**Suction-side pool cleaner**

**Who it is for**
- Owners of home pools with vinyl liners who don't want to vacuum by hand.
- It hangs on the pool's own suction hose, crosses the floor unattended and sends the dirt to the pool's filter.

**What it must do**
- Run on any pump that moves 4 m³/h or more, with up to 0.3 bar of suction at the hose. No other power supply.
- Sink, stay upright and keep moving. Work its way off walls and steps.
- Take in grit up to 5 mm while it rests on the floor.
- Follow the floor's hollows without scuffing the liner.
- Leave the hose free of twists.
- Let the owner replace the part that wears fastest without tools.

**Limits**
- Fits a space of 630 × 450 × 450 mm, ready to use without its hose.
- Under 2 kg dry, without the hose, and easy to carry in one hand.
- Survives being lifted out by its hose, full of water: 50 N along the hose.

**Fits to**
- Standard 38 mm (1 1/2 inch) sectional pool hose, whose female cuff has a 38.1 mm bore.

**Environment**
- Chlorinated water, grit and strong sun, a whole season at a time. The owner takes it out while dosing chemicals.

**Business**
- 30,000 a year.
- A cheap product: cost matters in every decision.

**Who makes it**
- A pool-equipment maker with its own moulding hall, toolroom, machine shop and assembly line. Regular suppliers cover metal fabrication, castings, rubber, foam, extrusions, motors, electronics and fasteners.

# The design

**What the water can give**

The only energy is the flow. 4 m³/h is 1.11 litres a second; at 0.3 bar that is 33 W at most. Three cases load the structure: the beat of whatever drives the cleaner, a blocked inlet with the full 0.3 bar across it, and the 50 N lift.

**A soft tube as the engine**

A turbine with gears and wheels could live on 33 W, but it puts bearings, teeth and seals in gritty water and adds pieces to a cheap product. A rigid flapper needs fewer, yet still has a pivot and seats for grit to wear. I choose a soft tube with a flat waist, which fast flow sucks shut. The water column stops with a jolt, the pressures even out and the tube springs open.

The waist opening is 26.8 × 15.6 mm, or 328 mm². The inner pipe above it ends in a 27.2 mm bore, 581 mm². At 4 m³/h the water runs at 3.4 m/s in the waist and 1.9 m/s at the pipe's end. Before friction, that leaves ½ × 1000 × (3.4² − 1.9²) ≈ 4 kPa to close the waist. The chamber round the tube must feel the pressure at the pipe's end, so two ports (236 mm²) and the gap between inner and outer pipe (200 mm² at the top) connect them.

The inner pipe is 333 mm long, so its water carries 1000 × 0.333 × 0.00111 = 0.37 N s to drive each step. I estimate six beats a second, starting at 3.3 m³/h.

The tube is silicone, with a wall that thins from 2.4 mm to 1.4 mm in the waist. It is moulded 148 mm long and fitted at 152, so its own tension holds the inner pipe's locking tabs down. Its 50 mm inlet flange is 6 mm thick and bears on a seat with a 42 mm bore. A blocked pump pulls it with 0.03 N/mm² × 1,385 mm² = 42 N.

**How far the pipe leans**

The jolt acts along the pipe, so a flatter pipe pushes further forward. With this pipe length, 30° makes the cleaner 640 mm long and breaks the 630 mm limit. At 60° it stands 488 mm high and breaks the 450 mm limit. At 44° it fits both, and 72% of the jolt points forward. A shorter pipe would also fit, but would hold less moving water.

**Holding the floor and letting go**

A rigid plate 404 mm across would stand 20 mm clear at its centre over a hollow of 1 m radius, and lose its suction. The disc is therefore soft TPU, about 4 mm thick next to its hub, 3 mm farther out and 2 mm at the edge. Ten channels under its pleats give grit about 6 mm of height with the disc at rest, and ribs 2.7 mm deep keep a waterway under its lobes when suction draws them down.

Those ribs alone wouldn't clear 5 mm grit, so three pairs of feet, 4 mm thick, stand along each channel and end 0.3 mm above the floor. Running suction of 40 N over the disc's 97,000 mm² is 0.0004 N/mm². With a modulus of 20 N/mm² for the TPU, that bends the channel's 2.2 mm roof by less than 0.2 mm between feet 27 mm apart. The channel keeps 6.1 − 0.3 − 0.2 = 5.6 mm.

The disc turns freely on a TPU footpad. Its 5 mm rim sits in a 6 mm track, and its 134 mm hole stretches 6% over the 142 mm sole. Notches 7.3 mm high lead water through the sole.

**Sinking upright**

Two stainless bars, 15 × 10 × 62 mm, lie 36 mm above the floor on either side of the mouth. Under water they weigh 2 × 9.3 cm³ × 7 g/cm³ = 130 g. A foam float sits about 190 mm up, in the handle. The pair rights the cleaner and leaves an estimated 1.2 N on the floor; running suction adds roughly 40 N.

**A sealed chamber inside an open body**

The two outer shells could form the pressure chamber themselves, but their long seam would then have to seal. Instead a one-piece chamber, 78 mm across with a 2.5 mm wall, carries the suction. Its hoop stress is 0.03 × 39 / 2.5 = 0.5 MPa. It is cemented to a foot that holds the mouth, seat and flange. The shells only give handle, float room and cover. They flood over the skirt and vent at the crown.

**The hose joint**

The outer pipe swivels under a hand nut. Its tail runs in a locator in the neck and its journal in the nut, nearly 60 mm apart, each with 0.15 mm of radial play. Suction draws its flange onto a thrust washer, which also seals. At 0.3 bar that is about 56 N; with friction of 0.2 at 23 mm radius the swivel needs 0.26 N m from the hose. No other axis is driven: disc and wheel turn on plain bearings by contact alone.

The nut's 54 mm thread is only 0.9 mm deep, so the nut can be stripped off its mould core at about 3% strain.

**Getting off walls**

A free wheel, 333 mm across, runs on the nut's smooth band. It meets the wall first when the cleaner arrives between about 45° and 78° off square. At a flatter slant the disc's soft edge touches first. Head on, the hose end leads: it stands 369 mm ahead of the disc's centre, the wheel 295 mm.

**Making 30,000 a year**

This volume carries moulds, and moulding puts bosses, threads and snaps into the pieces.
- Shells, skirt, foot, chamber and neck collar are ASA, for sun and solvent cement. Their shapes draw across a centre plane or along an axis, except the foot's four skirt screw holes, which are drilled.
- Locator, thrust washer, neck ring and nut are acetal, for sliding wet.
- Inner pipe, retaining ring and wheel are polypropylene; the outer pipe is polycarbonate.
- Disc and footpad are injection moulded in TPU. The tube is moulded in liquid silicone, with seams on the flats, clear of the folds.
- The float is foam expanded in a closed mould. The ballast is sawn bar, tumbled.

The only bought parts are twelve 3.5 × 13 mm stainless thread-forming screws. There are no cables, and the only hose is the pool's.

**Assembly and changing the tube**

The bars slide into the foot and the skirt shuts them in. The chamber is cemented on, then come right shell, float, left shell, collar, locator and footpad. Tube, retaining ring and inner pipe go in from below as one unit, lock with a 20° turn and settle into 3 mm recesses. Neck ring, washer, outer pipe and nut follow. The disc stretches on, and the owner snaps on the wheel.

To change the tube, the owner pulls off the disc, undoes the nut, lifts off the outer pipe, raises the inner pipe out of its recesses, turns it and draws the unit out through an arch at the rear of the footpad.

**Check against the brief**

- Size: met, 571 × 404 × 407 mm in a space of 630 × 450 × 450 mm.
- Mass: met on an estimate of 1.7 kg, against a limit of 2 kg.
- Runs from 4 m³/h: to be tested. Tolerances may move the start between 2.8 and 3.9 m³/h, a thin margin.
- Keeps moving: not shown. The step that each jolt gives against the disc's hold and friction has to be worked out, then tested.
- 0.3 bar: the chamber's 0.5 MPa is low against roughly 40 MPa for ASA; the tube's hold on its seat and pipe is to be tested.
- 50 N lift: to be tested, for the cuff's grip on the cone. The joints below it are lightly loaded: 0.15 MPa between the pipe's flange and the nut, about 0.1 MPa on the nut's thread and 0.02 MPa in the foot's cement.
- Hose fit: met in size. The end tapers from 37.2 to 39.8 mm over 40 mm, so a 38.1 mm cuff starts to grip about 14 mm from the tip.
- Grit: met in size. Pieces up to about 6 mm pass with the disc at rest, and the feet beside the channels keep 5.6 mm open under running suction, where ribs of 2.7 mm alone wouldn't clear 5 mm grit. What that costs in hold on the floor has to be tested.
- Sinking upright: to be tested. I expect it to sink about 12° nose down.
- Hollows and liner: only TPU rests on the floor; sealing and scuffing are to be tested.
- Walls and steps: to be tested, above all head on. Within about 45° of square the hose end keeps the wheel off the wall, so what turns the cleaner there must be settled before release.
- Hose twist: to be tested against the 0.26 N m.
- Tool-free change: to be tested. No joint on the way needs a tool, but pushing a new, wetted tube over its barb takes an estimated 70 N.
- One-hand carrying: missed, as the handle leaves only 19 mm for fingers above the chamber at its middle and about 8 mm at 40 mm down the pipe from there, and a hand needs about 30 mm. The handle must leave that much over the width of four fingers, about 80 mm; mass and trim then have to be worked out again.
- Season in sun and chlorine: to be tested. Acetal dislikes strong chlorine, so the cleaner must come out for dosing.
- Cost: not costed. Piece prices and moulds at 30,000 a year have to be worked out before release.

Two more points stay open. The waist's folds flex at every beat, which makes the tube the wear part; at six beats a second that is 21,600 an hour, and whether it lasts a season has to be tested. The inner pipe is guided only in the locator, so its free end can touch the outer pipe, wear it and drag on the swivel. Ribs in the outer pipe's bore must centre that end and leave the gap open. They will still rub on the inner pipe as the swivel turns, so their wear and drag have to be tested; they aren't in the model yet, and the outer pipe's mould has to wait for them.

The model that follows still has the tight handle, which holds up its release: please order no moulds for the shells or the float until it is changed, nor for the foot, which is shaped round the ballast, until the new trim has settled the bars' size and place.

design.py (build123d, millimetres) builds the pieces and their assembly, and ends with product, the parts list, where each made piece names the folder of its shop programs. Its other words: bodies: what moves as one, the first standing still; joins: how the copies of a body hold; joints: a tree, each at 0 in the pose drawn; holds_by: the pair that keeps a setting, or hand, or load; order: each copy with the way it comes from, and how far; show: about six seconds of the product at work; comes_out: pulls right out; limbs: a latch, tab or flap that bends as part of its piece; yearly: how many are made in a year; spec: the ratings, loads, sizes and flows of such a product; turn: leaves its place by turning; lead: screwed in along its way. Part 1 of 2:

FILE: design.py
"""Suction-side diaphragm pool cleaner: a pulsing valve in a two-shell body, on a soft disc."""
import functools
import math

from build123d import *


# The pipe leans toward +y. A station s runs up its axis from above the disc's centre; n is square to it, upward.
LEAN, AXIS_Z = 44, 50
AXIS = Location((0, 0, AXIS_Z), (LEAN - 90, 0, 0))
WALL, DRAFT, PLAY = 2.5, 1, 0.3

# Shells
SEAM = 0.2
RING_S = 109
WINDOW, CREST, RING = (72, 55), (88, 75), (106, 88)  # half axes of the handle ring, along and across the pipe
RING_ROWS = [  # every 30 degrees from the neck over the top: half width, size against the plain oval
    (47, 1), (50, 1), (48, 1), (47, 1), (48, 1), (50, 1), (48, 1), (40, 0.95), (30, 0.94), (26, 0.99), (30, 1.04), (40, 1.02)]
FLANK = [(1, 0), (0.975, 0.37), (0.89, 0.72), (0.6, 0.98)]  # out from the crest and up from the seam, in parts of 1
RING_SECTIONS, RING_START = 36, 270
SPINE_CENTRE, SPINE_R, SPINE_ARC, SPINE_END = (0, 128, 27), 208.5, 100, 230
GATE_Z = SPINE_CENTRE[2] + SPINE_R - 0.2  # a small land on top of the ridge, where the gate is cut off
SPINE_SECTION = [(0, 0), (20, 3), (29, 22), (31, 85)]  # half width, depth under the ridge
SPINE_ROOM = [(0, 2.6), (18, 5.3), (26.5, 24), (28.5, 85)]
FLARE_ROWS = [  # height, rear, front, half width
    (44, -88, 60, 56), (48, -83, 56, 51), (52, -79.5, 52, 46.5), (57, -76.5, 48, 42.5), (63, -73, 44, 38.5),
    (70, -68, 40, 34.5), (78, -62, 36, 30.5), (87, -54, 32, 26), (96, -46, 28, 22)]
NECK_R, NECK_FROM, NECK_TO, COLLAR_FROM = 34, 198, 232, 205
VENT, VENT_FROM = (8, 4), 219  # half width and height of the slot at the crown, which lets the air out
BLEND = 5
DIMPLES, DIMPLE_FROM, DIMPLE_STEP, DIMPLE_AT, DIMPLE_SIZE = 8, 18, 9.5, (15.7, -5.4), (12, 34)
DECK_Z, DRAIN_GAP, RIM_FRONT = 48, 2.4, 59
TABS_Y, TAB_W = (-64, -8, 24), 12
SCREW_D, SCREW_L, SCREW_HEAD, PILOT_D, CLEAR_D = 3.5, 13, 6.6, 2.8, 4  # thread-forming pan heads
LUG_D, LUG_X, LUG_BASE, NECK_LUG_X, SOCKET = 8, 14, 16, 38, 1.5
TOP_SCREWS, NECK_SCREW, LOW_SCREW = [(185, 41), (185, -41)], (197, 0), (5, 48)  # s, n
WELL_D, SLOT_L, WELL_WALL = 7.8, 20, 1.8
DOWELS, DOWEL_D, DOWEL_IN = [(62, 89), (158, -59)], 3.8, 5  # s, n
RIB = 1.5
# Float and ballast leave about 1.2 N under water, which bears on the sole a little ahead of its centre.
FLOAT_FROM, FLOAT_TO, FLOAT_GAP = 48, 110, 0.5  # degrees round the ring
BALLAST_W, BALLAST_H, BALLAST_L, BALLAST_AT = 15, 10, 62, (38.6, 8, 36)  # one bar on each side of the mouth
CRADLE_Y, CRADLE_X, CRADLE_GAP, CRADLE_STOP_Z = (-10, 12), 44, 0.15, 34

# Skirt
SKIRT_Y, SKIRT_OVAL, SKIRT_Z = -16, (80, 92), 30
SKIRT_ROWS = [(0, 29), (0.4, 32), (1.5, 35.5), (3.6, 39), (6.6, 42.3), (10.5, 45), (15, 47), (20, 48.6)]  # inset, height
SKIRT_ARCH = (8, 66, 3)  # from, to, rise
DECK_HOLE_Y, DECK_HOLE = 2, (40, 56)
POSTS, POST_D = [(x, y) for x in (-50, 50) for y in (-20, 20)], 7

# Chamber and foot
SEAT_S, SEAT_R, SEAT_L, MOUTH_R = 20, 21, 14, 25.5
CHAMBER_FROM = SEAT_S + WALL
CHAMBER_R, SHOULDER_R, SHOULDER_S, THROAT_S = 39, 34.5, 160, 178
THREAD_D, THREAD_PITCH, THREAD_FROM, THREAD_TURNS = 54, 3, 242, 4  # shallow enough to be stripped off the nut's core
THREAD_DEPTH, THREAD_BASE, THREAD_FLANK, THREAD_GAP, THREAD_TAPER = 0.9, 1.9, 30, 0.2, 1.3
THREAD_TO = THREAD_FROM + THREAD_TURNS * THREAD_PITCH + 1
CHAMBER_TO = 270
THROAT_R, COLLAR_R = 24, 31
SPIGOT_L, CEMENT = 12, 0.1
CLOCK_W, CLOCK_L, CLOCK_FLANK, CLOCK_GAP = 6, 4, 10, 0.05  # the key that clocks the chamber on the foot
FLANGE_R, FLANGE_Z, FLANGE_T = 67, 27, 4
EAR_R, EAR_YS = 69.4, [(24, 48), (-44, -28)]  # the front ears are wider, so the footpad fits one way round only

# Footpad
SOLE_R, SOLE_BORE_R, SOLE_Z, NOTCH_Z = 71, 58, 7, 7.3
NOTCHES, NOTCH_W, REAR_NOTCH_W = 8, 15, 42
ARCH, ARCH_Y = (21.5, 19.5), -52  # half axes of the arch over the rear notch, which lies in line with the pipe and lets the valve out
TRACK_R, TRACK_Z = 66.5, 13
PAD_R, PAD_BORE_R, PAD_Z = 70, 62.3, 34
BLOCKS, BLOCK_R, BLOCK_W, BLOCK_Z = (-8, 90, 188, 270), 77, 16, 29
POCKET_Z, POCKET_R, POCKET_YS = (15.5, 25), 64.5, [(18, 53), (56, 63.5), (-53, -22), (-63.5, -56)]
RIM_NOTCH_Y = (46, 52)
PAD_GRIP_R = FLANGE_R - 0.3  # stretched over the foot's flange

# Disc
DISC_R, DISC_HOLE_R, DISC_T, DISC_TURN = 202, 67, 3, -45
HUB_R, HUB_T, STEP_R, FLAT_R, EDGE_T = 82, 5, 121, 188, 2
DISC_TOPS = (11.5, 9, 8.3)  # heights outside the hub, and on both sides of the step
LOBES, PLEAT_R = 10, 193
PLEAT_ROWS = [  # radius, width at the root and on top, height
    (122, 9, 1.6, 8.5), (145, 10, 2.4, 9.2), (168, 11.5, 6, 10.4), (184, 13, 10.5, 11.6), (200, 14, 12, 12)]
CHANNEL_ROWS = [  # the same for the channel under each pleat, which passes 6 mm of grit with the disc at rest
    (100, 7.5, 5, 6.1), (122, 7.5, 4.5, 6.3), (145, 8, 3.6, 6.6), (168, 8.5, 4, 8), (184, 9.2, 7.1, 9.6), (200, 10, 8.6, 10)]
VEIN_D, VEIN_H, VEIN_TO, BARBS, BARB = 2.1, 0.9, 197, (101, 129, 157, 184), (9, 11.5)
BUMPS = [(103, 19, 8), (131, 23, 13), (166, 28, 17)]  # radius, to each side, diameter
BUMP_H, CUP_H = 1.5, 0.8  # on top, and the hollow under each
RUNNER_RS, RUNNER_T, RUNNER_H = (90, 104, 150, 178), 2.2, 2.7  # ribs under the veins keep a waterway open beneath the disc
FOOT_RS, FOOT_ASIDE, FOOT_D, FOOT_GAP = (100, 127, 154), 7, 4, 0.3  # feet on both sides of each channel keep it open for 5 mm grit under suction
HAIRLINES, HAIRLINE_D, HAIRLINE_H = [(15, 124, 195), (39, 152, 191)], 1.4, 0.25  # to each side, from, to

# Diaphragm
LIP_R, LIP_T, INLET_R, SKIN, RIB_SQUEEZE = 25, 6, 14.5, 2.2, 0.4  # the inlet is a solid ring, which a blocked pump can't draw through the seat
STRETCH = 4  # moulded so much short, it pulls with 15 N when fitted; drawn as moulded, so its outlet and ring stop short of their places on the pipe
WAIST_ROWS = [  # s, half width, half height, wall; in 60 Shore A the fitted waist shuts at about 3.3 cubic metres an hour
    (35, 17, 17, 2.4), (46, 16, 13.2, 1.8), (59, 15, 10, 1.4), (75, 14.8, 9.2, 1.4),
    (91, 14.8, 9.3, 1.4), (107, 15.2, 11, 1.5), (125, 16.4, 14.7, 2), (141, 17.2, 17.2, 2.4)]
STIFFENERS, STIFFENER_STEP, STIFFENER_S = 5, 4.5, (105, 139)
WAIST_SPAN, WAIST_STRIP, WAIST_SWING = (63, 125), 6, 6.6
CLIP_L, CLIP_R, CLIP_PLAY = 4, 19.1, 0.3

# Pipes and swivel
INNER_R, INNER_TO, INNER_WALL = 15, 485, 1.4
NOSE_S, BARB_S, BARB_H, STOP_S = 152, 159, 0.7, 166  # the barb is higher than the ring's play; the wetted diaphragm goes on up to the stop with about 70 N
CLIP_S, DIAPHRAGM_TO = BARB_S - 1 - STRETCH, STOP_S - STRETCH
TAB_S, TAB_L, TAB_T, TAB_R, TAB_TURN, TAB_PLAY, RECESS = 218, 8, 3, 20.5, 20, 0.25, 3
LOCATOR_R, LOCATOR_T, LOCATOR_FIT, STOP_T, KEY_W, KEY_H = 25.5, 3, 0.1, 2, 2.2, 1
LOCATOR_FROM = TAB_S - LOCATOR_T
PORT_R, PORT_W, PORT_ARC = 18.9, 3.8, 85
WASHER_FROM = CHAMBER_TO + LOCATOR_T
PIPE_FROM = TAB_S + TAB_L + 0.5  # the outer pipe's tail ends just over the tabs, and locks them in their recesses
PIPE_FLANGE_S, PIPE_FLANGE_R, PIPE_FLANGE_T, END_PLAY, JOURNAL_PLAY = 279, 24.6, 3.5, 0.5, 0.15
PIPE_R, PIPE_TOP_R, PIPE_BORE_R = 21.2, 20.8, (19.3, 16.9)
CONE_FROM, CONE_R, PIPE_TO = 431, 21.5, 495
CUFF_L, CUFF_D = 40, (37.2, 39.8)  # the taper for the cuff of a 38 mm (1 1/2 inch) sectional pool hose, whose bore is 38.1
SPIRALS, SPIRAL_LEAD, SPIRAL_FROM, SPIRAL_R, SPIRAL_H, SPIRAL_TURN = 4, 136, 291, 1.6, 0.45, 0

# Nut, neck ring and deflector wheel
NUT_FROM, NUT_GRIP, NUT_TO = 238, 254, 288
BAND_R, GRIP_R, NUT_TOP_R, NUT_HOLE_R = 30.2, 31, 25, 22
FLUTES, FLUTE_R, FLUTE_DEPTH, FLUTE_TOP_R, NUT_TURN = 8, 13, 2.7, 26.4, 0
NECK_RING_R, NECK_RING_NIP = 32.5, 0.03  # the nut, hand tight, squeezes the ring against the neck's collar by the nip
WHEEL_S, WHEEL_HUB_R, WHEEL_HUB_L, WHEEL_TURN = 246, 33, 14.6, -88
WHEEL_R, HOOP_T, HOOP_L = 166.5, 4.4, 11
SPOKES, SPOKE_T, SPOKE_ROOT, SPOKE_NECK = 5, 4.4, 11.5, 22
FORK_ANGLE, ARM_ANGLE, ARM_W, FORK_BLENDS, END_BLEND = 25, 54, 6.5, (30, 22), 4
ROOT_BLEND = 2
SLIT_W, SLIT_L, SLIT_ANGLE = 2.6, 11, (43.5, 28.5)  # the hub goes over the nut's ribs with about 50 N


def sin(degrees):
    return math.sin(math.radians(degrees))


def cos(degrees):
    return math.cos(math.radians(degrees))


def lean(height, degrees=DRAFT):
    """What a draft takes away over a height."""
    return height * math.tan(math.radians(degrees))


def spot(x, s, n):
    """A point of the product from its station, its height over the pipe's axis and its side."""
    return Vector(x, s * cos(LEAN) - n * sin(LEAN), AXIS_Z + s * sin(LEAN) + n * cos(LEAN))


def across(x, s, n):
    """A plane that faces +x, with its own x up the pipe and its own y along n."""
    return Plane(spot(x, s, n), x_dir=(0, cos(LEAN), sin(LEAN)), z_dir=(1, 0, 0))


def turned(*points):
    """A solid of revolution about z from (radius, height) corners."""
    with BuildPart() as part:
        with BuildSketch(Plane.XZ):
            Polygon(*points, align=None)
        revolve(axis=Axis.Z)
    return part.part


def peg(plane, d, length, draft=DRAFT):
    """A round boss or core pin that stands on the plane and narrows by its draft."""
    return Solid.make_cone(d / 2, d / 2 - lean(length, draft), length, plane)


def block(plane, length, width, height, draft=DRAFT):
    """A rib or key that stands on the plane and narrows by its draft."""
    less = 2 * lean(height, draft)
    return Solid.make_loft([Wire.make_rect(length, width, plane), Wire.make_rect(length - less, width - less, plane.offset(height))], ruled=True)


# ---------------------------------------------------------------- shells

def ring_point(angle, edge=RING, inset=0, out=0, up=0):
    """A point of the handle ring: out of 1 from the crest to that edge, up of 1 from the seam to the crest."""
    k, t = divmod(angle * len(RING_ROWS) / 360, 1)
    shares = ((1 - t) ** 3, 3 * t ** 3 - 6 * t * t + 4, 3 * (1 - t) ** 3 - 6 * (1 - t) ** 2 + 4, t ** 3)
    half, size = (sum(share * RING_ROWS[(int(k) + i - 1) % len(RING_ROWS)][column] for i, share in enumerate(shares)) / 6 for column in (0, 1))
    along, over = (c * size + ((e - c) * size - math.copysign(inset, e - c)) * out for e, c in zip(edge, CREST))
    return spot((half - inset) * up, RING_S + along * cos(angle), over * sin(angle))


@functools.cache
def handle_ring(inset):
    """A closed loft through arches that rise from the window's edge over the crest and fall to the outer seam."""
    arches = []
    for k in range(RING_SECTIONS):
        angle = RING_START + k * 360 / RING_SECTIONS
        inner, outer = ([ring_point(angle, edge, inset, *step) for step in FLANK] for edge in (WINDOW, RING))
        arch = Edge.make_bspline([*inner, ring_point(angle, inset=inset, up=1.01), *reversed(outer)], [0, 0, 0, *range(7), 6, 6, 6], 3)
        arches.append(Wire([arch, Edge.make_line(outer[0], inner[0])]))
    return Solid.make_loft([*arches, arches[0]])


def within_crest():
    with BuildPart() as part:
        with BuildSketch(across(-5, RING_S, 0)):
            Ellipse(*CREST)
        extrude(amount=80)
    return part.part


def spine(inset):
    points = [(x, depth - SPINE_R) for x, depth in (SPINE_ROOM if inset else SPINE_SECTION)]
    with BuildPart() as part:
        with BuildSketch(Plane(SPINE_CENTRE)):
            with BuildLine():
                Bezier(*points)
                Polyline(points[-1], (0, points[-1][1]), points[0])
            make_face()
        revolve(axis=Axis(SPINE_CENTRE, (-1, 0, 0)), revolution_arc=SPINE_ARC)
        add(turned((0, SPINE_END - inset), (60, SPINE_END - inset - 8), (60, 300), (0, 300)).moved(AXIS), mode=Mode.SUBTRACT)
        split(bisect_by=Plane.XY.offset(GATE_Z), keep=Keep.BOTTOM)
    return part.part


def flare(inset):
    """The foot of the shell, which spreads from the spine and the ring onto the skirt."""
    sections = []
    for z, rear, front, half in FLARE_ROWS:
        rear, front, half = rear + 1.25 * inset, front - 1.25 * inset, half - 1.25 * inset
        widest = (rear + front) / 2 + 4
        side = Edge.make_bezier((0, rear, z), (0.62 * half, rear + 4, z), (1.08 * half, (rear + widest) / 2, z), (1.18 * half, widest, z),
                                (1.1 * half, (front + widest) / 2, z), (0.7 * half, front - 2, z), (0, front, z))
        sections.append(Wire([side, Edge.make_line((0, front, z), (0, rear, z))]))
    return Solid.make_loft(sections)


@functools.cache
def skin(inset=0):
    """The right half of the body as one solid; with an inset, the room inside it."""
    with BuildPart() as part:
        add(spine(inset))
        add(flare(inset))
        add(within_crest(), mode=Mode.SUBTRACT)
        add(handle_ring(inset))
        radius, end = NECK_R - BLEND + 1 - inset, NECK_TO - inset  # the blends run out on a stub, which the collar's hole takes away
        add(turned((0, NECK_FROM), (radius, NECK_FROM), (radius, end - 0.4), (radius - 4, end), (0, end)).moved(AXIS).split(Plane.YZ))
        creases = part.edges().filter_by(GeomType.BSPLINE).filter_by(lambda e: e.center().X > 12 and e.center().Z > max(DECK_Z + 3, e.center().Y))
        fillet(creases, BLEND + inset)
    return part.part


def dimples(wall=0):
    """Finger dimples down the flank of the spine; with a wall, the swellings behind them."""
    x, depth = DIMPLE_AT
    with BuildPart() as dimple:
        with BuildSketch(Plane.XZ):
            Ellipse(*(half + wall for half in DIMPLE_SIZE))
            split(bisect_by=Plane.YZ)
        revolve(axis=Axis.Z)
    return [Pos(SPINE_CENTRE) * Rot(-DIMPLE_FROM - k * DIMPLE_STEP, 0, 0) * Pos(x, -SPINE_R + depth, 0) * dimple.part for k in range(DIMPLES)]


def wells():
    """For each screw of a shell: its place, where the lug ends, and the length of its well."""
    return [*((*at, LUG_X, WELL_D) for at in (*TOP_SCREWS, LOW_SCREW)), (*NECK_SCREW, NECK_LUG_X, SLOT_L)]


def well(s, n, x, length, wall=0):
    """A screw's well from x outward; with a wall, the boss round it."""
    if length == WELL_D:
        return peg(across(x, s, n), WELL_D + 2 * wall, 55 - x, -0.75)
    with BuildPart() as part:
        for rise in (0, 55 - x):
            with BuildSketch(across(x + rise, s, n)):
                Ellipse(WELL_D / 2 + wall + lean(rise, 0.75), length / 2 + wall + lean(rise, 0.75))
        loft(ruled=True)
    return part.part


def shell_hollows():
    """What the cavity's steel leaves in a shell: dimples, wells and screw holes."""
    holes = [peg(across(x + WALL + 1, s, n).reverse(), CLEAR_D + 0.1, WALL + 1) for s, n, x, _ in wells()]
    return [*dimples(), *(well(s, n, x + WALL, length) for s, n, x, length in wells()), *holes]


def shell_openings():
    """Where chamber and collar pass through a shell, the vent, and the rim that stands on the skirt on three tabs."""
    gap, throat = PLAY + 0.1, THREAD_D / 2
    passage = turned((0, SEAT_S - 1), (CHAMBER_R + gap, SEAT_S - 1), (SHOULDER_R + gap, SHOULDER_S), (SHOULDER_R - 1.5, SHOULDER_S + 10),
                     (throat + 1, THROAT_S + 1), (throat + gap, THROAT_S + 8), (0, THROAT_S + 8))
    hole = NECK_R + 2 * PLAY
    with BuildPart() as neck:
        add(turned((0, COLLAR_FROM - 3), (hole, COLLAR_FROM - 2), (hole, NECK_TO + 4), (0, NECK_TO + 5)))
        with BuildSketch(Plane((0, -NECK_R, VENT_FROM))):
            Ellipse(*VENT)
        extrude(amount=NECK_TO - VENT_FROM)
    rims = []
    for x in (-1, 60):
        less = lean(x - 50, 0.6)
        top, tab = DECK_Z + DRAIN_GAP - less, DECK_Z - less
        corners = [(-100, 10), (-100, top)]
        for y in TABS_Y:
            corners += [(y - TAB_W / 2 - 1 - less, top), (y - TAB_W / 2 - less, tab), (y + TAB_W / 2 + less, tab), (y + TAB_W / 2 + 1 + less, top)]
        corners += [(RIM_FRONT - less, tab + 1), (RIM_FRONT - less, 10)]
        rims.append(Wire.make_polygon([(x, y, z) for y, z in corners]))
    return [passage.moved(AXIS), neck.part.moved(AXIS), Solid.make_loft(rims, ruled=True), skirt_dome(-2 * PLAY)]


def ring_spot(angle):
    return RING_S + CREST[0] * cos(angle), CREST[1] * sin(angle)


def shell_fittings(pins):
    """What stands inside a shell: the backs of the dimples, screw bosses, stops for the float, and dowels or their sockets"""
    parts = dimples(WALL - 0.6)
    for s, n, x, length in wells():
        parts.append(well(s, n, x - SOCKET, length, WELL_WALL) - peg(across(x - SOCKET - 1, s, n), LUG_D + 2 * PLAY, SOCKET + 1))
    for angle, way in ((FLOAT_FROM, -1), (FLOAT_TO, 1)):
        stop = across(0, *ring_spot(angle)).rotated((angle, 0, 0)).location * Pos(0, way * (RIB / 2 + 0.2), 50) * Rot(180, 0, 0)
        parts.append(block(Plane(stop), 44, RIB + 0.3, 24, 0.6))
    for s, n in DOWELS:
        if pins:
            parts.append(peg(across(-DOWEL_IN, s, n), DOWEL_D - 0.2, 40, -0.6))
        else:
            parts.append(peg(across(SEAM + 0.3, s, n), DOWEL_D + 3, 40, -0.6) - peg(across(0, s, n), DOWEL_D + 0.3, 41, 0.6))
    return parts


def dowels():
    """The ends of the right shell's two dowels, which reach across the seam"""
    return [peg(across(-DOWEL_IN, s, n), DOWEL_D - 0.2, DOWEL_IN + SEAM, -0.6) for s, n in DOWELS]


def shell_room(pins):
    with BuildPart() as room:
        add(skin(WALL))
        add(shell_fittings(pins), mode=Mode.SUBTRACT)
    return room.part


def half_shell(pins):
    with BuildPart() as shell:
        add(skin())
        add(shell_room(pins), mode=Mode.SUBTRACT)
        split(bisect_by=Plane.YZ.offset(SEAM))
        add(shell_hollows(), mode=Mode.SUBTRACT)
        add(shell_openings(), mode=Mode.SUBTRACT)
        if pins:
            add(dowels())
    return shell.part


def make_right_shell():
    return half_shell(True)


def make_left_shell():
    with BuildPart() as shell:
        add(mirror(half_shell(False), Plane.YZ, mode=Mode.PRIVATE))
    return shell.part


def make_float():
    """Closed-cell foam that fills the top of the handle ring and keeps the cleaner upright"""
    with BuildPart() as part:
        add(handle_ring(WALL + FLOAT_GAP))
        for angle, way in ((FLOAT_FROM, 1), (FLOAT_TO, -1)):
            end = across(0, *ring_spot(angle)).rotated((angle, 0, 0)).location * Rot(-way * 90 - way * 0.6, 0, 0)
            split(bisect_by=Plane(end))
        mirror(about=Plane.YZ)
    return part.part


def make_ballast():
    """A length of flat stainless bar, which lies low on the foot's flange"""
    with BuildPart() as part:
        Box(BALLAST_W, BALLAST_L, BALLAST_H)
    return part.part


def make_neck_collar():
    """The blue sleeve between the shells and the neck ring."""
    foot, inside, bore = NECK_R + PLAY, NECK_R - WALL, THREAD_D / 2 + 0.1
    with BuildPart() as collar:
        add(turned((inside + PLAY, COLLAR_FROM), (foot - 0.4, COLLAR_FROM), (foot, COLLAR_FROM + 1), (NECK_R, NECK_TO - 0.8), (NECK_R - 0.8, NECK_TO),
                   (bore, NECK_TO), (bore + 0.05, NECK_TO - WALL), (inside, NECK_TO - WALL)))
    return collar.part


# ---------------------------------------------------------------- skirt, foot and footpad

@functools.cache
def skirt_dome(inset):
    with BuildPart() as part:
        for step, z in SKIRT_ROWS:
            with BuildSketch(Plane.XY.offset(z - inset * (0.15 + step / 24))):
                with Locations((0, SKIRT_Y)):
                    Ellipse(*(half - step - inset * (1 - step / 30) for half in SKIRT_OVAL))
        loft()
        split(bisect_by=Plane.XY.offset(DECK_Z - inset), keep=Keep.BOTTOM)
    return part.part


def skirt_underside():
    """All below the skirt's lower edge, which arches a little toward the front."""
    start, end, rise = SKIRT_ARCH
    with BuildPart() as part:
        with BuildSketch(Plane.YZ):
            with BuildLine():
                Spline((start, SKIRT_Z), ((start + end) / 2 + 4, SKIRT_Z + rise), (end, SKIRT_Z), tangents=[(1, 0), (1, 0)])
                Polyline((end, SKIRT_Z), (150, SKIRT_Z), (150, -20), (-180, -20), (-180, SKIRT_Z), (start, SKIRT_Z))
            make_face()
        extrude(amount=150, both=True)
    return part.part


def deck_hole():
    """Where foot and chamber pass through the skirt, under the shells"""
    with BuildPart() as hole:
        with BuildSketch(Plane.XY.offset(DECK_Z - 2 * WALL)):
            with Locations((0, DECK_HOLE_Y)):
                RectangleRounded(2 * DECK_HOLE[0], 2 * DECK_HOLE[1], DECK_HOLE[0] - 1)
        extrude(amount=3 * WALL, taper=-DRAFT)
    return hole.part


def flange_top(x):
    """The foot's flange thins toward its sides by its draft."""
    return FLANGE_Z + FLANGE_T - lean(abs(x))


def make_skirt():
    with BuildPart() as skirt:
        add(skirt_dome(0))
        add(skirt_dome(WALL), mode=Mode.SUBTRACT)
        add(skirt_underside(), mode=Mode.SUBTRACT)
        add(deck_hole(), mode=Mode.SUBTRACT)
        for x, y in POSTS:
            foot = Plane.XY.offset(flange_top(abs(x) - POST_D / 2)).shift_origin((x, y, flange_top(abs(x) - POST_D / 2)))
            add(peg(foot, POST_D, DECK_Z - WALL / 2 - foot.origin.Z, -0.6))
            add(peg(foot, PILOT_D + 0.1, DECK_Z - WALL - foot.origin.Z, 0.5), mode=Mode.SUBTRACT)
    return skirt.part


def chamber_r(s):
    return CHAMBER_R + (SHOULDER_R - CHAMBER_R) * (s - CHAMBER_FROM) / (SHOULDER_S - CHAMBER_FROM)


def lug(s, n, root):
    """A screw boss across the centre plane, on a gusset that starts root from the axis; on the pipe's own axes"""
    middle = Plane((0, -n, s), z_dir=(1, 0, 0), x_dir=(0, 1, 0))
    base = n - math.copysign(root, n)
    with BuildPart() as part:
        with BuildSketch(middle):
            Polygon((0, 1 - LUG_D / 2), (base, -LUG_BASE / 2), (base, LUG_BASE / 2), (0, LUG_D / 2 - 1), align=None)
        extrude(amount=WALL / 2 + 0.2, dir=middle.z_dir, taper=3)
        add(peg(middle, LUG_D + 2 * lean(LUG_X), LUG_X))
        add(peg(middle.offset(LUG_X).reverse(), PILOT_D + 0.1, LUG_X - 1, 0.5), mode=Mode.SUBTRACT)
        mirror(about=Plane.YZ)
    return part.part


def foot_mouth():
    """The waterway from under the flange to the diaphragm's seat."""
    return turned((0, -80), (MOUTH_R + lean(SEAT_S + 80), -80), (MOUTH_R, SEAT_S), (SEAT_R + 0.5, SEAT_S), (SEAT_R, SEAT_S + 0.5),
                  (SEAT_R - 0.15, SEAT_S + SEAT_L), (0, SEAT_S + SEAT_L))


def clock_key(gap=0):
    """The wedge on the foot's shoulder; with a gap, its notch in the chamber's rim"""
    half, root = CLOCK_W / 2 + gap, CHAMBER_R - WALL - 1
    tip, top = half - lean(CLOCK_L, CLOCK_FLANK), CHAMBER_FROM + CLOCK_L + 4 * gap
    with BuildPart() as key:
        with BuildSketch(Plane.XZ.offset(root)):
            Polygon((-half, CHAMBER_FROM), (half, CHAMBER_FROM), (tip, top), (-tip, top), align=None)
        extrude(amount=WALL + (2 if gap else 0.5))
    return key.part


def cradles():
    """Ribs on the foot's flange: each bar slides into two slotted ones, between two stops, and the skirt's posts shut it in"""
    x, middle, z = BALLAST_AT
    draft, floor = 0.6, FLANGE_Z + 1
    thick = RIB + 2 * lean(CRADLE_X, draft)
    stops = [(middle + way * ((BALLAST_L + thick) / 2 + CRADLE_GAP), CRADLE_STOP_Z) for way in (1, -1)]
    with BuildPart() as ribs:
        for y, top in (*stops, *((y, z + BALLAST_H / 2 + WALL + 0.5) for y in CRADLE_Y)):
            add(block(Plane.YZ.shift_origin((0, y, (floor + top) / 2)), thick, top - floor, CRADLE_X, draft))
        slot = Plane.YZ.offset(x - BALLAST_W / 2 - CRADLE_GAP)
        add(block(slot.shift_origin((slot.origin.X, middle, z + CRADLE_GAP)), BALLAST_L - 2, BALLAST_H + 2 * CRADLE_GAP, BALLAST_W, -draft), mode=Mode.SUBTRACT)
        mirror(about=Plane.YZ)
    return ribs.part


def make_foot(drilled=True):
    """Mouth, diaphragm seat and the flange that carries skirt and footpad, on the pipe's own axes"""
    bore, top = CHAMBER_R - WALL - CEMENT, CHAMBER_FROM + SPIGOT_L
    bore_top = chamber_r(top) - WALL - CEMENT
    with BuildPart() as flange:
        with BuildSketch(Plane.XY.offset(FLANGE_Z)):
            Circle(FLANGE_R)
            for rear, front in EAR_YS:  # four ears hook into the footpad's rim
                with BuildSketch(mode=Mode.PRIVATE) as ears:
                    Circle(EAR_R)
                    Polygon((-80, rear + 1), (0, rear - 1), (80, rear + 1), (80, front - 1), (0, front + 1), (-80, front - 1), align=None, mode=Mode.INTERSECT)
                add(ears.sketch)
        extrude(amount=FLANGE_T + 1)
        with BuildSketch(Plane.XZ):
            Polygon((-80, FLANGE_Z), (80, FLANGE_Z), (80, flange_top(80)), (0, flange_top(0)), (-80, flange_top(80)), align=None)
        extrude(amount=80, both=True, mode=Mode.INTERSECT)
        add(cradles())
        if drilled:
            with Locations(*POSTS):
                Cylinder(CLEAR_D / 2, 2 * DECK_Z, mode=Mode.SUBTRACT)
    with BuildPart() as foot:
        add(turned((0, -80), (MOUTH_R + WALL + lean(SEAT_S + 80), -80), (MOUTH_R + WALL, SEAT_S - 0.4), (CHAMBER_R, SEAT_S), (CHAMBER_R, CHAMBER_FROM),
                   (bore, CHAMBER_FROM), (bore_top, top - 0.6), (bore_top - 0.5, top), (bore_top - 1.6, top), (bore - 2.2, CHAMBER_FROM),
                   (SEAT_R + 3.2, CHAMBER_FROM), (SEAT_R + 2.2, CHAMBER_FROM + 1), (SEAT_R + 1.9, SEAT_S + SEAT_L), (0, SEAT_S + SEAT_L)))
        split(bisect_by=Plane(AXIS.inverse() * Pos(0, 0, FLANGE_Z)))
        add(flange.part.moved(AXIS.inverse()))
        add([lug(*LOW_SCREW, MOUTH_R + 1), clock_key()])
        add(foot_mouth(), mode=Mode.SUBTRACT)
    return foot.part


def footpad_openings(spans, heights, floor):
    """Openings in both sides of the footpad, each over its span of y, from the outside in to the floor's radius."""
    low, high = heights
    with BuildPart() as part:
        with BuildSketch(Plane.YZ):
            for rear, front in spans:
                with Locations(((rear + front) / 2, (low + high) / 2)):
                    RectangleRounded(front - rear, high - low, min(front - rear, high - low) / 5)
        extrude(amount=2 * BLOCK_R, both=True)
        Cylinder(floor, 2 * PAD_Z, mode=Mode.SUBTRACT)
    return part.part


def footpad_windows():
    """The foot's ears fill them; they lie above the ledge on which its flange seals, so no water passes"""
    spans = [(rear - 0.7, front + 0.7) for rear, front in EAR_YS]
    return footpad_openings(spans, (FLANGE_Z - 0.2, FLANGE_Z + FLANGE_T - 0.4), PAD_GRIP_R - 0.5)


def sole_notches():
    """The only ways from under the disc to the mouth: notches as high as the sole, and a wide arch at the rear"""
    wide, high = ARCH
    with BuildPart() as notches:
        with BuildSketch(Plane(AXIS).offset(-130)):
            with BuildLine():
                arc = EllipticalCenterArc((0, 0), wide, high, 182, arc_size=176)
                Polyline(arc @ 1, (wide + 2, 50), (-wide - 2, 50), arc @ 0)
            make_face()
        extrude(amount=130)
        split(bisect_by=Plane.XZ.offset(-ARCH_Y))
        split(bisect_by=Plane.XY.offset(FLANGE_Z - 6), keep=Keep.BOTTOM)
        for k in range(NOTCHES):
            with BuildSketch(Plane.XZ.rotated((0, 0, k * 360 / NOTCHES)).offset(SOLE_BORE_R - 8)):
                Trapezoid((NOTCH_W if k else REAR_NOTCH_W) + NOTCH_Z, NOTCH_Z, 60, align=(Align.CENTER, Align.MIN))
            extrude(amount=SOLE_R - SOLE_BORE_R + 9)
    return notches.part


def block_cores():
    """The footpad's blocks are hollow from above"""
    top = Pos(PAD_R + 2.3, 0, BLOCK_Z) * Rot(180, 0, 0)
    return [block(Plane(Rot(0, 0, angle) * top), BLOCK_R - PAD_R - WALL, BLOCK_W - 2 * WALL, BLOCK_Z - TRACK_Z - WALL) for angle in BLOCKS]


def make_footpad():
    with BuildPart() as pad:
        add(turned((SOLE_BORE_R + 1.5, 0), (SOLE_R - 3, 0), (SOLE_R, 3), (SOLE_R, SOLE_Z - 0.1), (TRACK_R, SOLE_Z), (TRACK_R, TRACK_Z), (PAD_R, TRACK_Z + 0.1),
                   (PAD_R - 0.2, PAD_Z), (PAD_GRIP_R + 1, PAD_Z), (PAD_GRIP_R + 0.05, PAD_Z - 1), (PAD_GRIP_R, FLANGE_Z), (PAD_BORE_R + 0.2, FLANGE_Z),
                   (PAD_BORE_R, SOLE_Z), (SOLE_BORE_R, SOLE_Z - 0.5), (SOLE_BORE_R, 1.5)))
        for angle in BLOCKS:  # four blocks keep the disc in its track
            with BuildSketch(Plane.XY.offset(TRACK_Z + 0.1).rotated((0, 0, angle))):
                with Locations(((BLOCK_R + PAD_R - 2) / 2, 0)):
                    RectangleRounded(BLOCK_R - PAD_R + 2, BLOCK_W, 1.5)
            extrude(amount=BLOCK_Z - TRACK_Z - 0.1, taper=DRAFT)
        add(block_cores(), mode=Mode.SUBTRACT)
        add(footpad_openings(POCKET_YS, POCKET_Z, POCKET_R), mode=Mode.SUBTRACT)  # blind pockets
        add(footpad_openings([RIM_NOTCH_Y], (TRACK_Z - 1.5, POCKET_Z[0] + 1.5), TRACK_R + 0.6), mode=Mode.SUBTRACT)
        add([footpad_windows(), sole_notches()], mode=Mode.SUBTRACT)
    return pad.part


# ---------------------------------------------------------------- disc

def disc_top(radius):
    hub, inner, outer = DISC_TOPS
    if radius < STEP_R:
        return hub + (inner - hub) * (radius - HUB_R) / (STEP_R - HUB_R)
    return outer + (EDGE_T - outer) * (radius - STEP_R) / (DISC_R - STEP_R)


def disc_bottom(radius):
    hub, step = SOLE_Z + PLAY, DISC_TOPS[2] - DISC_T
    if radius < STEP_R:
        return hub + (step - hub) * (radius - HUB_R) / (STEP_R - HUB_R)
    return step * max(FLAT_R - radius, 0) / (FLAT_R - STEP_R)


def folds(rows, face, grow=0):
    """The pleats on the disc's top face or the channels in its bottom face, one between each two lobes."""
    sections = []
    for radius, root, top, z in rows:
        low = min(face(radius), z - 1) - 0.5
        sections.append(Wire.make_polygon([(radius, -root / 2 - grow, low), (radius, root / 2 + grow, low), (radius, top / 2 + grow, z + grow), (radius, -top / 2 - grow, z + grow)]))
    fold = Solid.make_loft(sections)
    return [fold.rotate(Axis.Z, (k + 0.5) * 360 / LOBES) for k in range(LOBES)]


def disc_underside():
    """All below the disc."""
    hub = SOLE_Z + PLAY
    return turned((0, -20), (2 * DISC_R, -20), (2 * DISC_R, 0), (FLAT_R, 0), (STEP_R, DISC_TOPS[2] - DISC_T), (HUB_R, hub), (0, hub))


def vein(start, end, d, high):
    """A rounded rib on the disc between two points of its plan."""
    a, b = (Vector(x, y, disc_top(math.hypot(x, y)) + high - d / 2) for x, y in (start, end))
    return Solid.make_cylinder(d / 2, (b - a).length, Plane(a, x_dir=Vector(0, 0, -1) - (b - a) * ((a - b).Z / (b - a).length ** 2), z_dir=b - a))


def bumps(face, high):
    """Six round caps on one lobe, which rise by high over the disc's top or bottom face."""
    with BuildPart() as part:
        for radius, aside, d in BUMPS:
            ball = (d * d / 4 + BUMP_H ** 2) / (2 * BUMP_H)
            with Locations(*((radius, way * aside, face(math.hypot(radius, aside)) + high - ball) for way in (1, -1))):
                Sphere(ball, arc_size1=90 - math.degrees(math.acos(1 - 3 / ball)), align=None)
    return part.part


def make_disc():
    hub, edge, half = SOLE_Z + PLAY + HUB_T, DISC_R + 2, 180 / LOBES
    with BuildPart() as veins:
        add([vein((start, 0), (end, 0), VEIN_D, VEIN_H) for start, end in ((HUB_R + 1.5, STEP_R - 0.5), (STEP_R + 1, VEIN_TO))])
        for way, d in ((1, VEIN_D - 0.25), (-1, VEIN_D - 0.15)):
            add([vein((radius, 0), (radius + BARB[0], way * BARB[1]), d, d / 2 - 0.15) for radius in BARBS])
            add([vein((start, way * aside), (end, way * aside), HAIRLINE_D, HAIRLINE_H) for aside, start, end in HAIRLINES])
    with BuildPart() as runner:
        with BuildSketch(Plane.XZ):
            drops = (-0.3, RUNNER_H, RUNNER_H, 0.4)
            Polygon(*((r, disc_bottom(r) - drop) for r, drop in zip(RUNNER_RS, drops)), *((r, disc_bottom(r) + 1) for r in (RUNNER_RS[-1], STEP_R, RUNNER_RS[0])), align=None)
        extrude(amount=RUNNER_T / 2, both=True)
    with BuildPart() as disc:
        add(turned((DISC_HOLE_R + lean(hub + 1), -1), (edge, -1), (edge, disc_top(edge)), (STEP_R + 0.4, disc_top(STEP_R + 0.4)), (STEP_R, DISC_TOPS[1]),
                   (HUB_R + 0.5, disc_top(HUB_R + 0.5)), (HUB_R, hub), (DISC_HOLE_R, hub)).rotate(Axis.Z, half * 1.8))
        with PolarLocations(0, LOBES):
            add(veins.part)
        with PolarLocations(0, LOBES // 2):
            add(bumps(disc_top, BUMP_H))
        add(folds(PLEAT_ROWS, disc_top))
        add([disc_underside(), *folds(CHANNEL_ROWS, disc_bottom)], mode=Mode.SUBTRACT)
        with PolarLocations(0, LOBES // 2):
            add(bumps(disc_bottom, CUP_H), mode=Mode.SUBTRACT)
        with PolarLocations(0, LOBES):
            add(runner.part)
        with PolarLocations(0, LOBES, start_angle=half):
            for radius in FOOT_RS:
                root = disc_bottom(radius) + 1
                for way in (1, -1):
                    add(peg(Plane((radius, way * FOOT_ASIDE, root), z_dir=(0, 0, -1)), FOOT_D, root - FOOT_GAP))
        with BuildSketch(Plane.XY.offset(-1)):
            with BuildLine():
                for k in range(LOBES):
                    ThreePointArc(*((r * cos(a), r * sin(a)) for r, a in ((PLEAT_R, (2 * k - 1) * half), (DISC_R, 2 * k * half), (PLEAT_R, (2 * k + 1) * half))))
            make_face()
        extrude(amount=hub + 5, mode=Mode.INTERSECT)
    return disc.part


# ---------------------------------------------------------------- valve and pipes, on the pipe's own axes

def thread_r(s):
    """The crest of the neck's thread, which tapers so that the nut comes off its core."""
    return THREAD_D / 2 - lean(s - THREAD_FROM, THREAD_TAPER)


def thread_ridge(root, way, start):
    """A right-hand thread's ridge that stands out (1) or in (-1) from its root radius"""
    corners = [(root + way * rise, start + side * (THREAD_BASE / 2 - lean(rise, THREAD_FLANK))) for side in (1, -1) for rise in (-0.3, THREAD_DEPTH)[::side]]
    with BuildPart() as ridge:
        with BuildSketch(Plane.XZ):
            Polygon(*corners, align=None)
        sweep(path=Edge.make_helix(THREAD_PITCH, THREAD_TURNS * THREAD_PITCH, root, (0, 0, start), angle=-THREAD_TAPER), is_frenet=True)
    return ridge.part.rotate(Axis.Z, 90)


def neck_bore_r(s):
    return THROAT_R - 0.3 + 0.7 * (s - NECK_FROM) / (CHAMBER_TO - NECK_FROM)


def keys(gap=0):
    """Two ribs up the neck's bore, which keep the locator from turning and leave the neck's end a whole sealing face; with a gap, their grooves"""
    length, draft, deep = CHAMBER_TO - 1 - NECK_FROM, 0.6, 2
    more = 2 * (lean(length, draft) + gap)
    return [block(Plane((way * (neck_bore_r(CHAMBER_TO) - KEY_H + deep / 2), 0, NECK_FROM)), deep + more, KEY_W + more, length + 2 * gap, draft) for way in (1, -1)]


def make_chamber():
    throat, root, seat = THREAD_D / 2, thread_r(THREAD_TO) - THREAD_DEPTH, NECK_TO - WALL
    with BuildPart() as chamber:
        with BuildSketch(Plane.XZ):
            with BuildLine():
                Polyline((throat, THROAT_S), (throat, seat - WALL - 0.3), (COLLAR_R, seat - WALL), (COLLAR_R, seat - 0.03), (throat, seat + 0.03),
                         (throat, NUT_FROM), (thread_r(NUT_FROM + 1) - THREAD_DEPTH, NUT_FROM + 1), (root, THREAD_TO), (root, CHAMBER_TO - 0.4), (root - 0.4, CHAMBER_TO),
                         (neck_bore_r(CHAMBER_TO), CHAMBER_TO), (neck_bore_r(NECK_FROM), NECK_FROM), (THROAT_R, THROAT_S - 1.5))
                ThreePointArc((THROAT_R, THROAT_S - 1.5), (SHOULDER_R - 4.6, SHOULDER_S + 8.6), (SHOULDER_R - WALL, SHOULDER_S))
                Polyline((SHOULDER_R - WALL, SHOULDER_S), (CHAMBER_R - WALL, CHAMBER_FROM), (CHAMBER_R, CHAMBER_FROM), (SHOULDER_R, SHOULDER_S))
                ThreePointArc((SHOULDER_R, SHOULDER_S), (SHOULDER_R - 2.2, SHOULDER_S + 9.5), (throat, THROAT_S))
            make_face()
        revolve(axis=Axis.Z)
        add([lug(s, n, throat - 1) for s, n in TOP_SCREWS])
        for way in (1, -1):  # bosses for the neck screws
            end = Plane((way * NECK_LUG_X, 0, NECK_SCREW[0]), z_dir=(-way, 0, 0))
            add(peg(end, LUG_D, NECK_LUG_X - throat + 1, -DRAFT))
            add(peg(end, PILOT_D + 0.1, SCREW_L - WALL + 1, 0.5), mode=Mode.SUBTRACT)
        add(thread_ridge(throat - THREAD_DEPTH, 1, THREAD_FROM))
        add(keys())
        add(clock_key(CLOCK_GAP), mode=Mode.SUBTRACT)
    return chamber.part


def waist(inside):
    with BuildPart() as part:
        for s, wide, high, wall in WAIST_ROWS:
            inset = wall if inside else 0
            with BuildSketch(Plane.XY.offset(s)):
                Ellipse(wide - inset + 0.01, high - inset)
        loft()
    return part.part


def pipe_nose(short=0):
    """The outline of the inner pipe's lower end, and of its socket in the diaphragm: a long lead-in, then a square barb under the ring"""
    corners = [(-0.4, NOSE_S), (0, NOSE_S + 3), (BARB_H, BARB_S - 0.8), (BARB_H, BARB_S), (0, BARB_S + 0.05)]
    return [(INNER_R + rise, s - short) for rise, s in corners]


def diaphragm_bore():
    start, end, inlet = WAIST_ROWS[0], WAIST_ROWS[-1], SEAT_S - LIP_T
    with BuildPart() as part:
        add(waist(inside=True))
        add(turned((0, inlet), (INLET_R + 3, inlet), (INLET_R + 0.9, inlet + 2), (INLET_R, inlet + 5), (INLET_R - 0.1, start[0]), (0, start[0])))
        add(turned((0, end[0]), (INNER_R - 0.35, end[0]), *pipe_nose(STRETCH), (INNER_R, DIAPHRAGM_TO - 1), (INNER_R + 0.5, DIAPHRAGM_TO), (0, DIAPHRAGM_TO)))
    return part.part


def diaphragm_outside():
    start, end = WAIST_ROWS[0], WAIST_ROWS[-1]
    outlet, rib = INNER_R + SKIN, SEAT_R + RIB_SQUEEZE
    ribs = [corner for s in (SEAT_S + 1, SEAT_S + 4.5) for corner in ((SEAT_R - 0.6, s), (rib, s + 0.8), (rib, s + 1.6), (SEAT_R - 0.6, s + 2.4))]
    with BuildPart() as tube:
        add(waist(inside=False))
        add(turned((0, SEAT_S - LIP_T), (LIP_R - 1, SEAT_S - LIP_T), (LIP_R, SEAT_S - LIP_T + 1), (LIP_R, SEAT_S), (SEAT_R - 0.6, SEAT_S), *ribs, (start[1] + 0.3, start[0]), (0, start[0])))
        add(turned((0, end[0]), (outlet + 0.2, end[0]), (outlet + 0.2, CLIP_S - 8), (outlet + 1.4, CLIP_S - 2), (outlet + 1.4, CLIP_S), (outlet, CLIP_S), (outlet, CLIP_S + CLIP_L),
                   (outlet + 1, CLIP_S + CLIP_L), (outlet + 1, CLIP_S + CLIP_L + 1.5), (outlet + 0.2, DIAPHRAGM_TO), (0, DIAPHRAGM_TO)))
        for k in range(STIFFENERS):
            x = (k - STIFFENERS // 2) * STIFFENER_STEP
            crown = math.sqrt(end[1] ** 2 - x * x)
            with BuildSketch(Plane.YZ.offset(x)):
                Polygon(*((way * y, s) for way in (1, -1) for y, s in ((0.5 * crown, STIFFENER_S[0]), (0.98 * crown, STIFFENER_S[0] + 12), (0.98 * crown, STIFFENER_S[1]))[::way]), align=None)
            extrude(amount=SKIN / 2, both=True)
    return tube.part


def make_diaphragm():
    """The soft tube whose flat waist snaps shut in fast flow"""
    with BuildPart() as tube:
        add(diaphragm_outside())
        add(diaphragm_bore(), mode=Mode.SUBTRACT)
    return tube.part


def make_retaining_ring():
    """Lies unstrained in the diaphragm's groove, and keeps the outlet from spreading over the inner pipe's barb"""
    bore, top = INNER_R + SKIN + CLIP_PLAY, CLIP_S + CLIP_L
    with BuildPart() as ring:
        add(turned((bore + 0.3, CLIP_S), (CLIP_R, CLIP_S), (CLIP_R - 0.05, top), (bore, top), (bore + 0.04, CLIP_S + 0.5)))
    return ring.part


def inner_pipe_bore():
    mouth, middle = INNER_R - INNER_WALL, (NOSE_S + INNER_TO) / 2
    return turned((0, NOSE_S), (mouth, NOSE_S), (mouth - lean(middle - NOSE_S, 0.52), middle), (mouth, INNER_TO), (0, INNER_TO))


def make_inner_pipe():
    stop = INNER_R + SKIN
    with BuildPart() as pipe:
        add(turned((0, NOSE_S), *pipe_nose(), (INNER_R, STOP_S), (stop, STOP_S + 0.1), (stop, STOP_S + 1.6), (INNER_R, STOP_S + 2.4),
                   (INNER_R, INNER_TO - 1), (INNER_R - 0.3, INNER_TO), (0, INNER_TO)))
        with BuildSketch(Plane.YZ):  # two bayonet tabs, pointed to find the locator's openings
            with Locations((0, TAB_S)):
                Rectangle(TAB_T, TAB_L, align=(Align.CENTER, Align.MIN))
            chamfer(vertices().group_by(Axis.Y)[-1], TAB_T / 4)
        extrude(amount=TAB_R, both=True)
        add(inner_pipe_bore(), mode=Mode.SUBTRACT)
    return pipe.part


def locator_bore_r(s):
    """The outer pipe's tail runs in the foot of this bore."""
    return PIPE_R + JOURNAL_PLAY + lean(s - PIPE_FROM, 0.52)

def make_locator():
    """A deep cup that centres the inner pipe, holds its tabs, and is the outer pipe's lower bearing"""
    top, guide, way = CHAMBER_TO + LOCATOR_T, INNER_R + PLAY, TAB_T + 2 * TAB_PLAY
    foot, head = (neck_bore_r(s) - LOCATOR_FIT for s in (LOCATOR_FROM + 1, CHAMBER_TO))
    floor, span = Plane.XY.offset(TAB_S), 2 * (PIPE_R + 1)
    opening = Plane.XY.offset(LOCATOR_FROM).rotated((0, 0, TAB_TURN))
    with BuildPart() as catch:  # each tab comes up through an opening, over a dam and down into a square recess; a tall stop ends the turn each way
        add(block(floor.rotated((0, 0, TAB_TURN / 2)), span, 2 * TAB_R * sin(TAB_TURN / 2), RECESS))
        for angle, side in ((0, -1), (TAB_TURN, 1)):
            with PolarLocations(0, 2, start_angle=angle):
                add(block(floor.shift_origin((span / 4, side * (way + STOP_T - 0.2) / 2, TAB_S)), span / 2, STOP_T + 0.2, TAB_L - 0.5))
        add([block(plane, 2 * span, way, LOCATOR_T + TAB_L, -0.6) for plane in (floor, opening)], mode=Mode.SUBTRACT)
    with BuildPart() as locator:
        add(turned((0, LOCATOR_FROM), (foot - 0.6, LOCATOR_FROM), (foot, LOCATOR_FROM + 1), (head, CHAMBER_TO), (LOCATOR_R, CHAMBER_TO), (LOCATOR_R - 0.1, top),
                   (locator_bore_r(top) + 0.3, top), (locator_bore_r(top - 0.5), top - 0.5), (locator_bore_r(TAB_S), TAB_S), (0, TAB_S)))
        add(block(opening, 2 * TAB_R + 1, way, LOCATOR_T + TAB_L, -0.6), mode=Mode.SUBTRACT)
        add(catch.part)
        add(turned((0, LOCATOR_FROM), (guide + 0.8, LOCATOR_FROM), (guide, LOCATOR_FROM + 1), (guide + 0.15, PIPE_FROM), (0, PIPE_FROM)), mode=Mode.SUBTRACT)
        with BuildSketch(Plane.XY.offset(LOCATOR_FROM)):  # two ports join the chamber to the gap between the pipes
            for middle in (90 + TAB_TURN / 2, 270 + TAB_TURN / 2):
                SlotArc(Edge.make_circle(PORT_R, start_angle=middle - PORT_ARC / 2, end_angle=middle + PORT_ARC / 2), PORT_W)
        extrude(amount=LOCATOR_T, dir=(0, 0, 1), mode=Mode.SUBTRACT)
        add(keys(PLAY / 2), mode=Mode.SUBTRACT)
    return locator.part


def make_thrust_washer():
    """Wide face down; suction draws the outer pipe's flange onto its rim"""
    bore = PIPE_R + PLAY
    with BuildPart() as washer:
        add(turned((bore + 0.07, WASHER_FROM), (LOCATOR_R - 0.3, WASHER_FROM), (LOCATOR_R - 0.35, WASHER_FROM + 2), (PIPE_FLANGE_R - 0.2, WASHER_FROM + 2),
                   (PIPE_FLANGE_R - 0.3, PIPE_FLANGE_S), (bore + 0.4, PIPE_FLANGE_S), (bore, PIPE_FLANGE_S - 0.6)))
    return washer.part


def outer_pipe_bore():
    return turned((0, PIPE_FROM), (PIPE_BORE_R[0], PIPE_FROM), (PIPE_BORE_R[1], PIPE_TO), (0, PIPE_TO))


def make_outer_pipe():
    """It swivels in two bearings 60 mm apart: its tail in the locator, and its journal in the nut."""
    flange, journal = PIPE_FLANGE_S + PIPE_FLANGE_T, NUT_HOLE_R - JOURNAL_PLAY
    tip, cuff = (d / 2 for d in CUFF_D)
    length, sunk = CONE_FROM + 1 - SPIRAL_FROM, SPIRAL_R - SPIRAL_H
    with BuildPart() as spiral:
        path = Edge.make_helix(SPIRAL_LEAD, length, PIPE_R - sunk, (0, 0, SPIRAL_FROM), angle=-math.degrees(math.atan((PIPE_R - PIPE_TOP_R) / length)), lefthand=True)
        with BuildSketch(Plane(path @ 0, z_dir=path % 0)):
            Circle(SPIRAL_R)
        sweep(path=path, is_frenet=True)
    with BuildPart() as pipe:
        add(turned((0, PIPE_FROM), (PIPE_R - 0.3, PIPE_FROM), (PIPE_R, PIPE_FROM + 0.6), (PIPE_R, PIPE_FLANGE_S), (PIPE_FLANGE_R, PIPE_FLANGE_S), (PIPE_FLANGE_R, flange),
                   (journal, flange), (journal, NUT_TO), (PIPE_R, NUT_TO + 0.5), (PIPE_TOP_R, CONE_FROM - 0.3), (CONE_R, CONE_FROM), (cuff, PIPE_TO - CUFF_L),
                   (tip, PIPE_TO - 0.5), (tip - 0.4, PIPE_TO), (0, PIPE_TO)))
        with PolarLocations(0, SPIRALS, start_angle=45):
            add(spiral.part)
        add(outer_pipe_bore(), mode=Mode.SUBTRACT)
    return pipe.part


def make_neck_ring():
    """The grey ring on which the nut bottoms and the wheel's hub runs."""
    bore, middle = THREAD_D / 2 + 0.2, (NECK_TO + NUT_FROM) / 2
    with BuildPart() as ring:
        add(turned((bore + 2.2, NECK_TO), (COLLAR_R, NECK_TO), (NECK_RING_R - 0.6, NECK_TO + 0.9), (NECK_RING_R - 0.5, middle), (NECK_RING_R, middle), (NECK_RING_R - 0.05, NUT_FROM - 0.6),
                   (NECK_RING_R - 0.6, NUT_FROM + NECK_RING_NIP), (bore, NUT_FROM + NECK_RING_NIP), (bore + 0.05, NUT_FROM - 2), (bore + 2.1, NUT_FROM - 2)))
    return ring.part


def nut_room():
    """The nut's inside; its ridge bears up against the neck's"""
    lip, start = PIPE_FLANGE_S + PIPE_FLANGE_T + END_PLAY, THREAD_FROM - THREAD_BASE + lean(THREAD_DEPTH + THREAD_GAP, THREAD_FLANK)
    wall = [(thread_r(s) + THREAD_GAP, s) for s in (NUT_FROM + 1, CHAMBER_TO + 0.5)]
    with BuildPart() as room:
        add(turned((0, NUT_FROM), (wall[0][0] + 0.6, NUT_FROM), *wall, (LOCATOR_R + 0.4, CHAMBER_TO + 2),
                   (LOCATOR_R + 0.2, WASHER_FROM + 2.5), (PIPE_FLANGE_R + 0.5, PIPE_FLANGE_S - 0.5), (PIPE_FLANGE_R + PLAY, lip), (NUT_HOLE_R + 0.3, lip),
                   (NUT_HOLE_R + 0.05, lip + 0.3), (NUT_HOLE_R, NUT_TO), (0, NUT_TO)))
        add(thread_ridge(thread_r(start) + THREAD_GAP, -1, start), mode=Mode.SUBTRACT)
    return room.part


def make_hand_nut():
    centre = GRIP_R - FLUTE_DEPTH + FLUTE_R
    with BuildPart() as flute:
        with BuildSketch(Plane.XZ):
            with BuildLine():
                line = Spline((GRIP_R - FLUTE_DEPTH + 0.4, NUT_GRIP), (GRIP_R - FLUTE_DEPTH - 0.3, CHAMBER_TO), (FLUTE_TOP_R, NUT_TO), tangents=[(-0.025, 1), (-0.1, 1)])
                Polyline(line @ 1, (centre, NUT_TO), (centre, NUT_GRIP), line @ 0)
            make_face()
        revolve(axis=Axis((centre, 0, 0), (0, 0, 1)))
    with BuildPart() as nut:
        with BuildSketch(Plane.XZ):
            with BuildLine():
                Polyline((NUT_TOP_R - 1, NUT_TO), (0, NUT_TO), (0, NUT_FROM), (BAND_R - 0.2, NUT_FROM), (BAND_R, NUT_GRIP), (GRIP_R, NUT_GRIP), (GRIP_R - 0.3, CHAMBER_TO - 4))
                ThreePointArc((GRIP_R - 0.3, CHAMBER_TO - 4), (GRIP_R - 1.7, CHAMBER_TO + 7), (NUT_TOP_R + 0.4, NUT_TO - 1))
                Line((NUT_TOP_R + 0.4, NUT_TO - 1), (NUT_TOP_R - 1, NUT_TO))
            make_face()
        revolve(axis=Axis.Z)
        with PolarLocations(0, FLUTES, start_angle=180 / FLUTES):
            add(flute.part, mode=Mode.SUBTRACT)
        add(nut_room(), mode=Mode.SUBTRACT)
    return nut.part


def hub_slits(way):
    """Round-ended slits from the hub's upper (1) or lower (-1) edge; between them it spreads over the nut's ribs."""
    edge, end = WHEEL_S + way * WHEEL_HUB_L / 2, SLIT_L - SLIT_W / 2
    mouth = SLIT_W / 2 + lean(end)
    with BuildPart() as slit:
        with BuildSketch(Plane.YZ.offset(BAND_R - 2)):
            with BuildLine():
                arc = ThreePointArc((-SLIT_W / 2, edge - way * end), (0, edge - way * SLIT_L), (SLIT_W / 2, edge - way * end))
                Polyline(arc @ 1, (mouth, edge), (-mouth, edge), arc @ 0)
            make_face()
        extrude(amount=7, dir=(1, 0, 0))
    return [slit.part.rotate(Axis.Z, k * 360 / SPOKES + SLIT_ANGLE[way < 0]) for k in range(SPOKES)]


def make_deflector_wheel():
    bore, hub, hoop = BAND_R + PLAY, WHEEL_HUB_L / 2, HOOP_L / 2
    reach = WHEEL_R - HOOP_T / 2
    tip, out = Vector(reach * cos(FORK_ANGLE), reach * sin(FORK_ANGLE)), Vector(cos(ARM_ANGLE), sin(ARM_ANGLE))
    inner, outer = (tip + out * HOOP_T + Vector(out.Y, -out.X) * (way * ARM_W / 2) for way in (1, -1))
    crotch, shoulder = inner - out * (inner.Y / out.Y), outer - out * ((outer.Y - SPOKE_NECK / 2) / out.Y)
    side = [(bore, SPOKE_ROOT / 2), (shoulder.X, shoulder.Y), (outer.X, outer.Y), (inner.X, inner.Y)]
    ends = (WHEEL_HUB_R - 0.8, WHEEL_R - HOOP_T + 0.8)
    with BuildSketch() as spoke:
        Polygon(*((x, -y) for x, y in side), (crotch.X, 0), *reversed(side), align=None)
        fillet([v for v in spoke.vertices() if abs(v.Y) < 1], FORK_BLENDS[0])
        fillet([v for v in spoke.vertices() if abs(v.X - shoulder.X) < 0.01], FORK_BLENDS[1])
    with BuildSketch() as windows:
        Circle(ends[1])
        Circle(ends[0], mode=Mode.SUBTRACT)
        with PolarLocations(0, SPOKES):
            add(spoke.sketch, mode=Mode.SUBTRACT)
        fillet([v for v in windows.vertices() if any(abs(math.hypot(v.X, v.Y) - end) < 0.01 for end in ends)], END_BLEND)
    with BuildPart() as spokes:
        with BuildSketch(Plane.XY.offset(WHEEL_S)):
            Circle(reach + 0.8)
            add(windows.sketch, mode=Mode.SUBTRACT)
        extrude(amount=SPOKE_T / 2, both=True)
        fillet([e for face in spokes.faces().filter_by(Plane.XY) for window in face.inner_wires() for e in window.edges()], SPOKE_T / 2 - 0.5)
    with BuildPart() as wheel:
        with BuildSketch(Plane.XZ):
            with Locations((WHEEL_R - HOOP_T / 2, WHEEL_S)):
                Polygon((-HOOP_T / 2, 0), (0.2 - HOOP_T / 2, -hoop), (0.8, -hoop), (1.1, -2.2), (HOOP_T / 2, -1.2), (HOOP_T / 2, 1.2), (1.1, 2.2), (0.8, hoop), (0.2 - HOOP_T / 2, hoop), align=None)
            fillet([v for v in vertices() if abs(v.Y - WHEEL_S) > 1 and v.X > reach], 0.9)
            chamfer([v for v in vertices() if abs(v.Y - WHEEL_S) > 1 and v.X < reach - 1], 0.5)
            Polygon((bore, WHEEL_S - hub), (WHEEL_HUB_R - 0.2, WHEEL_S - hub), (WHEEL_HUB_R, WHEEL_S), (WHEEL_HUB_R - 0.2, WHEEL_S + hub), (bore, WHEEL_S + hub), align=None)
        revolve(axis=Axis.Z)
        add(spokes.part)
        roots = wheel.edges().filter_by(lambda e: all(abs(math.hypot(*tuple(e @ t)[:2]) - WHEEL_HUB_R) < 0.15 and 0.01 < abs((e @ t).Z - WHEEL_S) < SPOKE_T for t in (0.1, 0.5, 0.9)))
        fillet(roots, ROOT_BLEND)
        add(turned((0, WHEEL_S - hub), (bore + 0.7, WHEEL_S - hub), (bore + 0.1, WHEEL_S - hub + 1.2), (bore, WHEEL_S), (bore + 0.1, WHEEL_S + hub), (0, WHEEL_S + hub)), mode=Mode.SUBTRACT)
        add([*hub_slits(1), *hub_slits(-1)], mode=Mode.SUBTRACT)
    return wheel.part
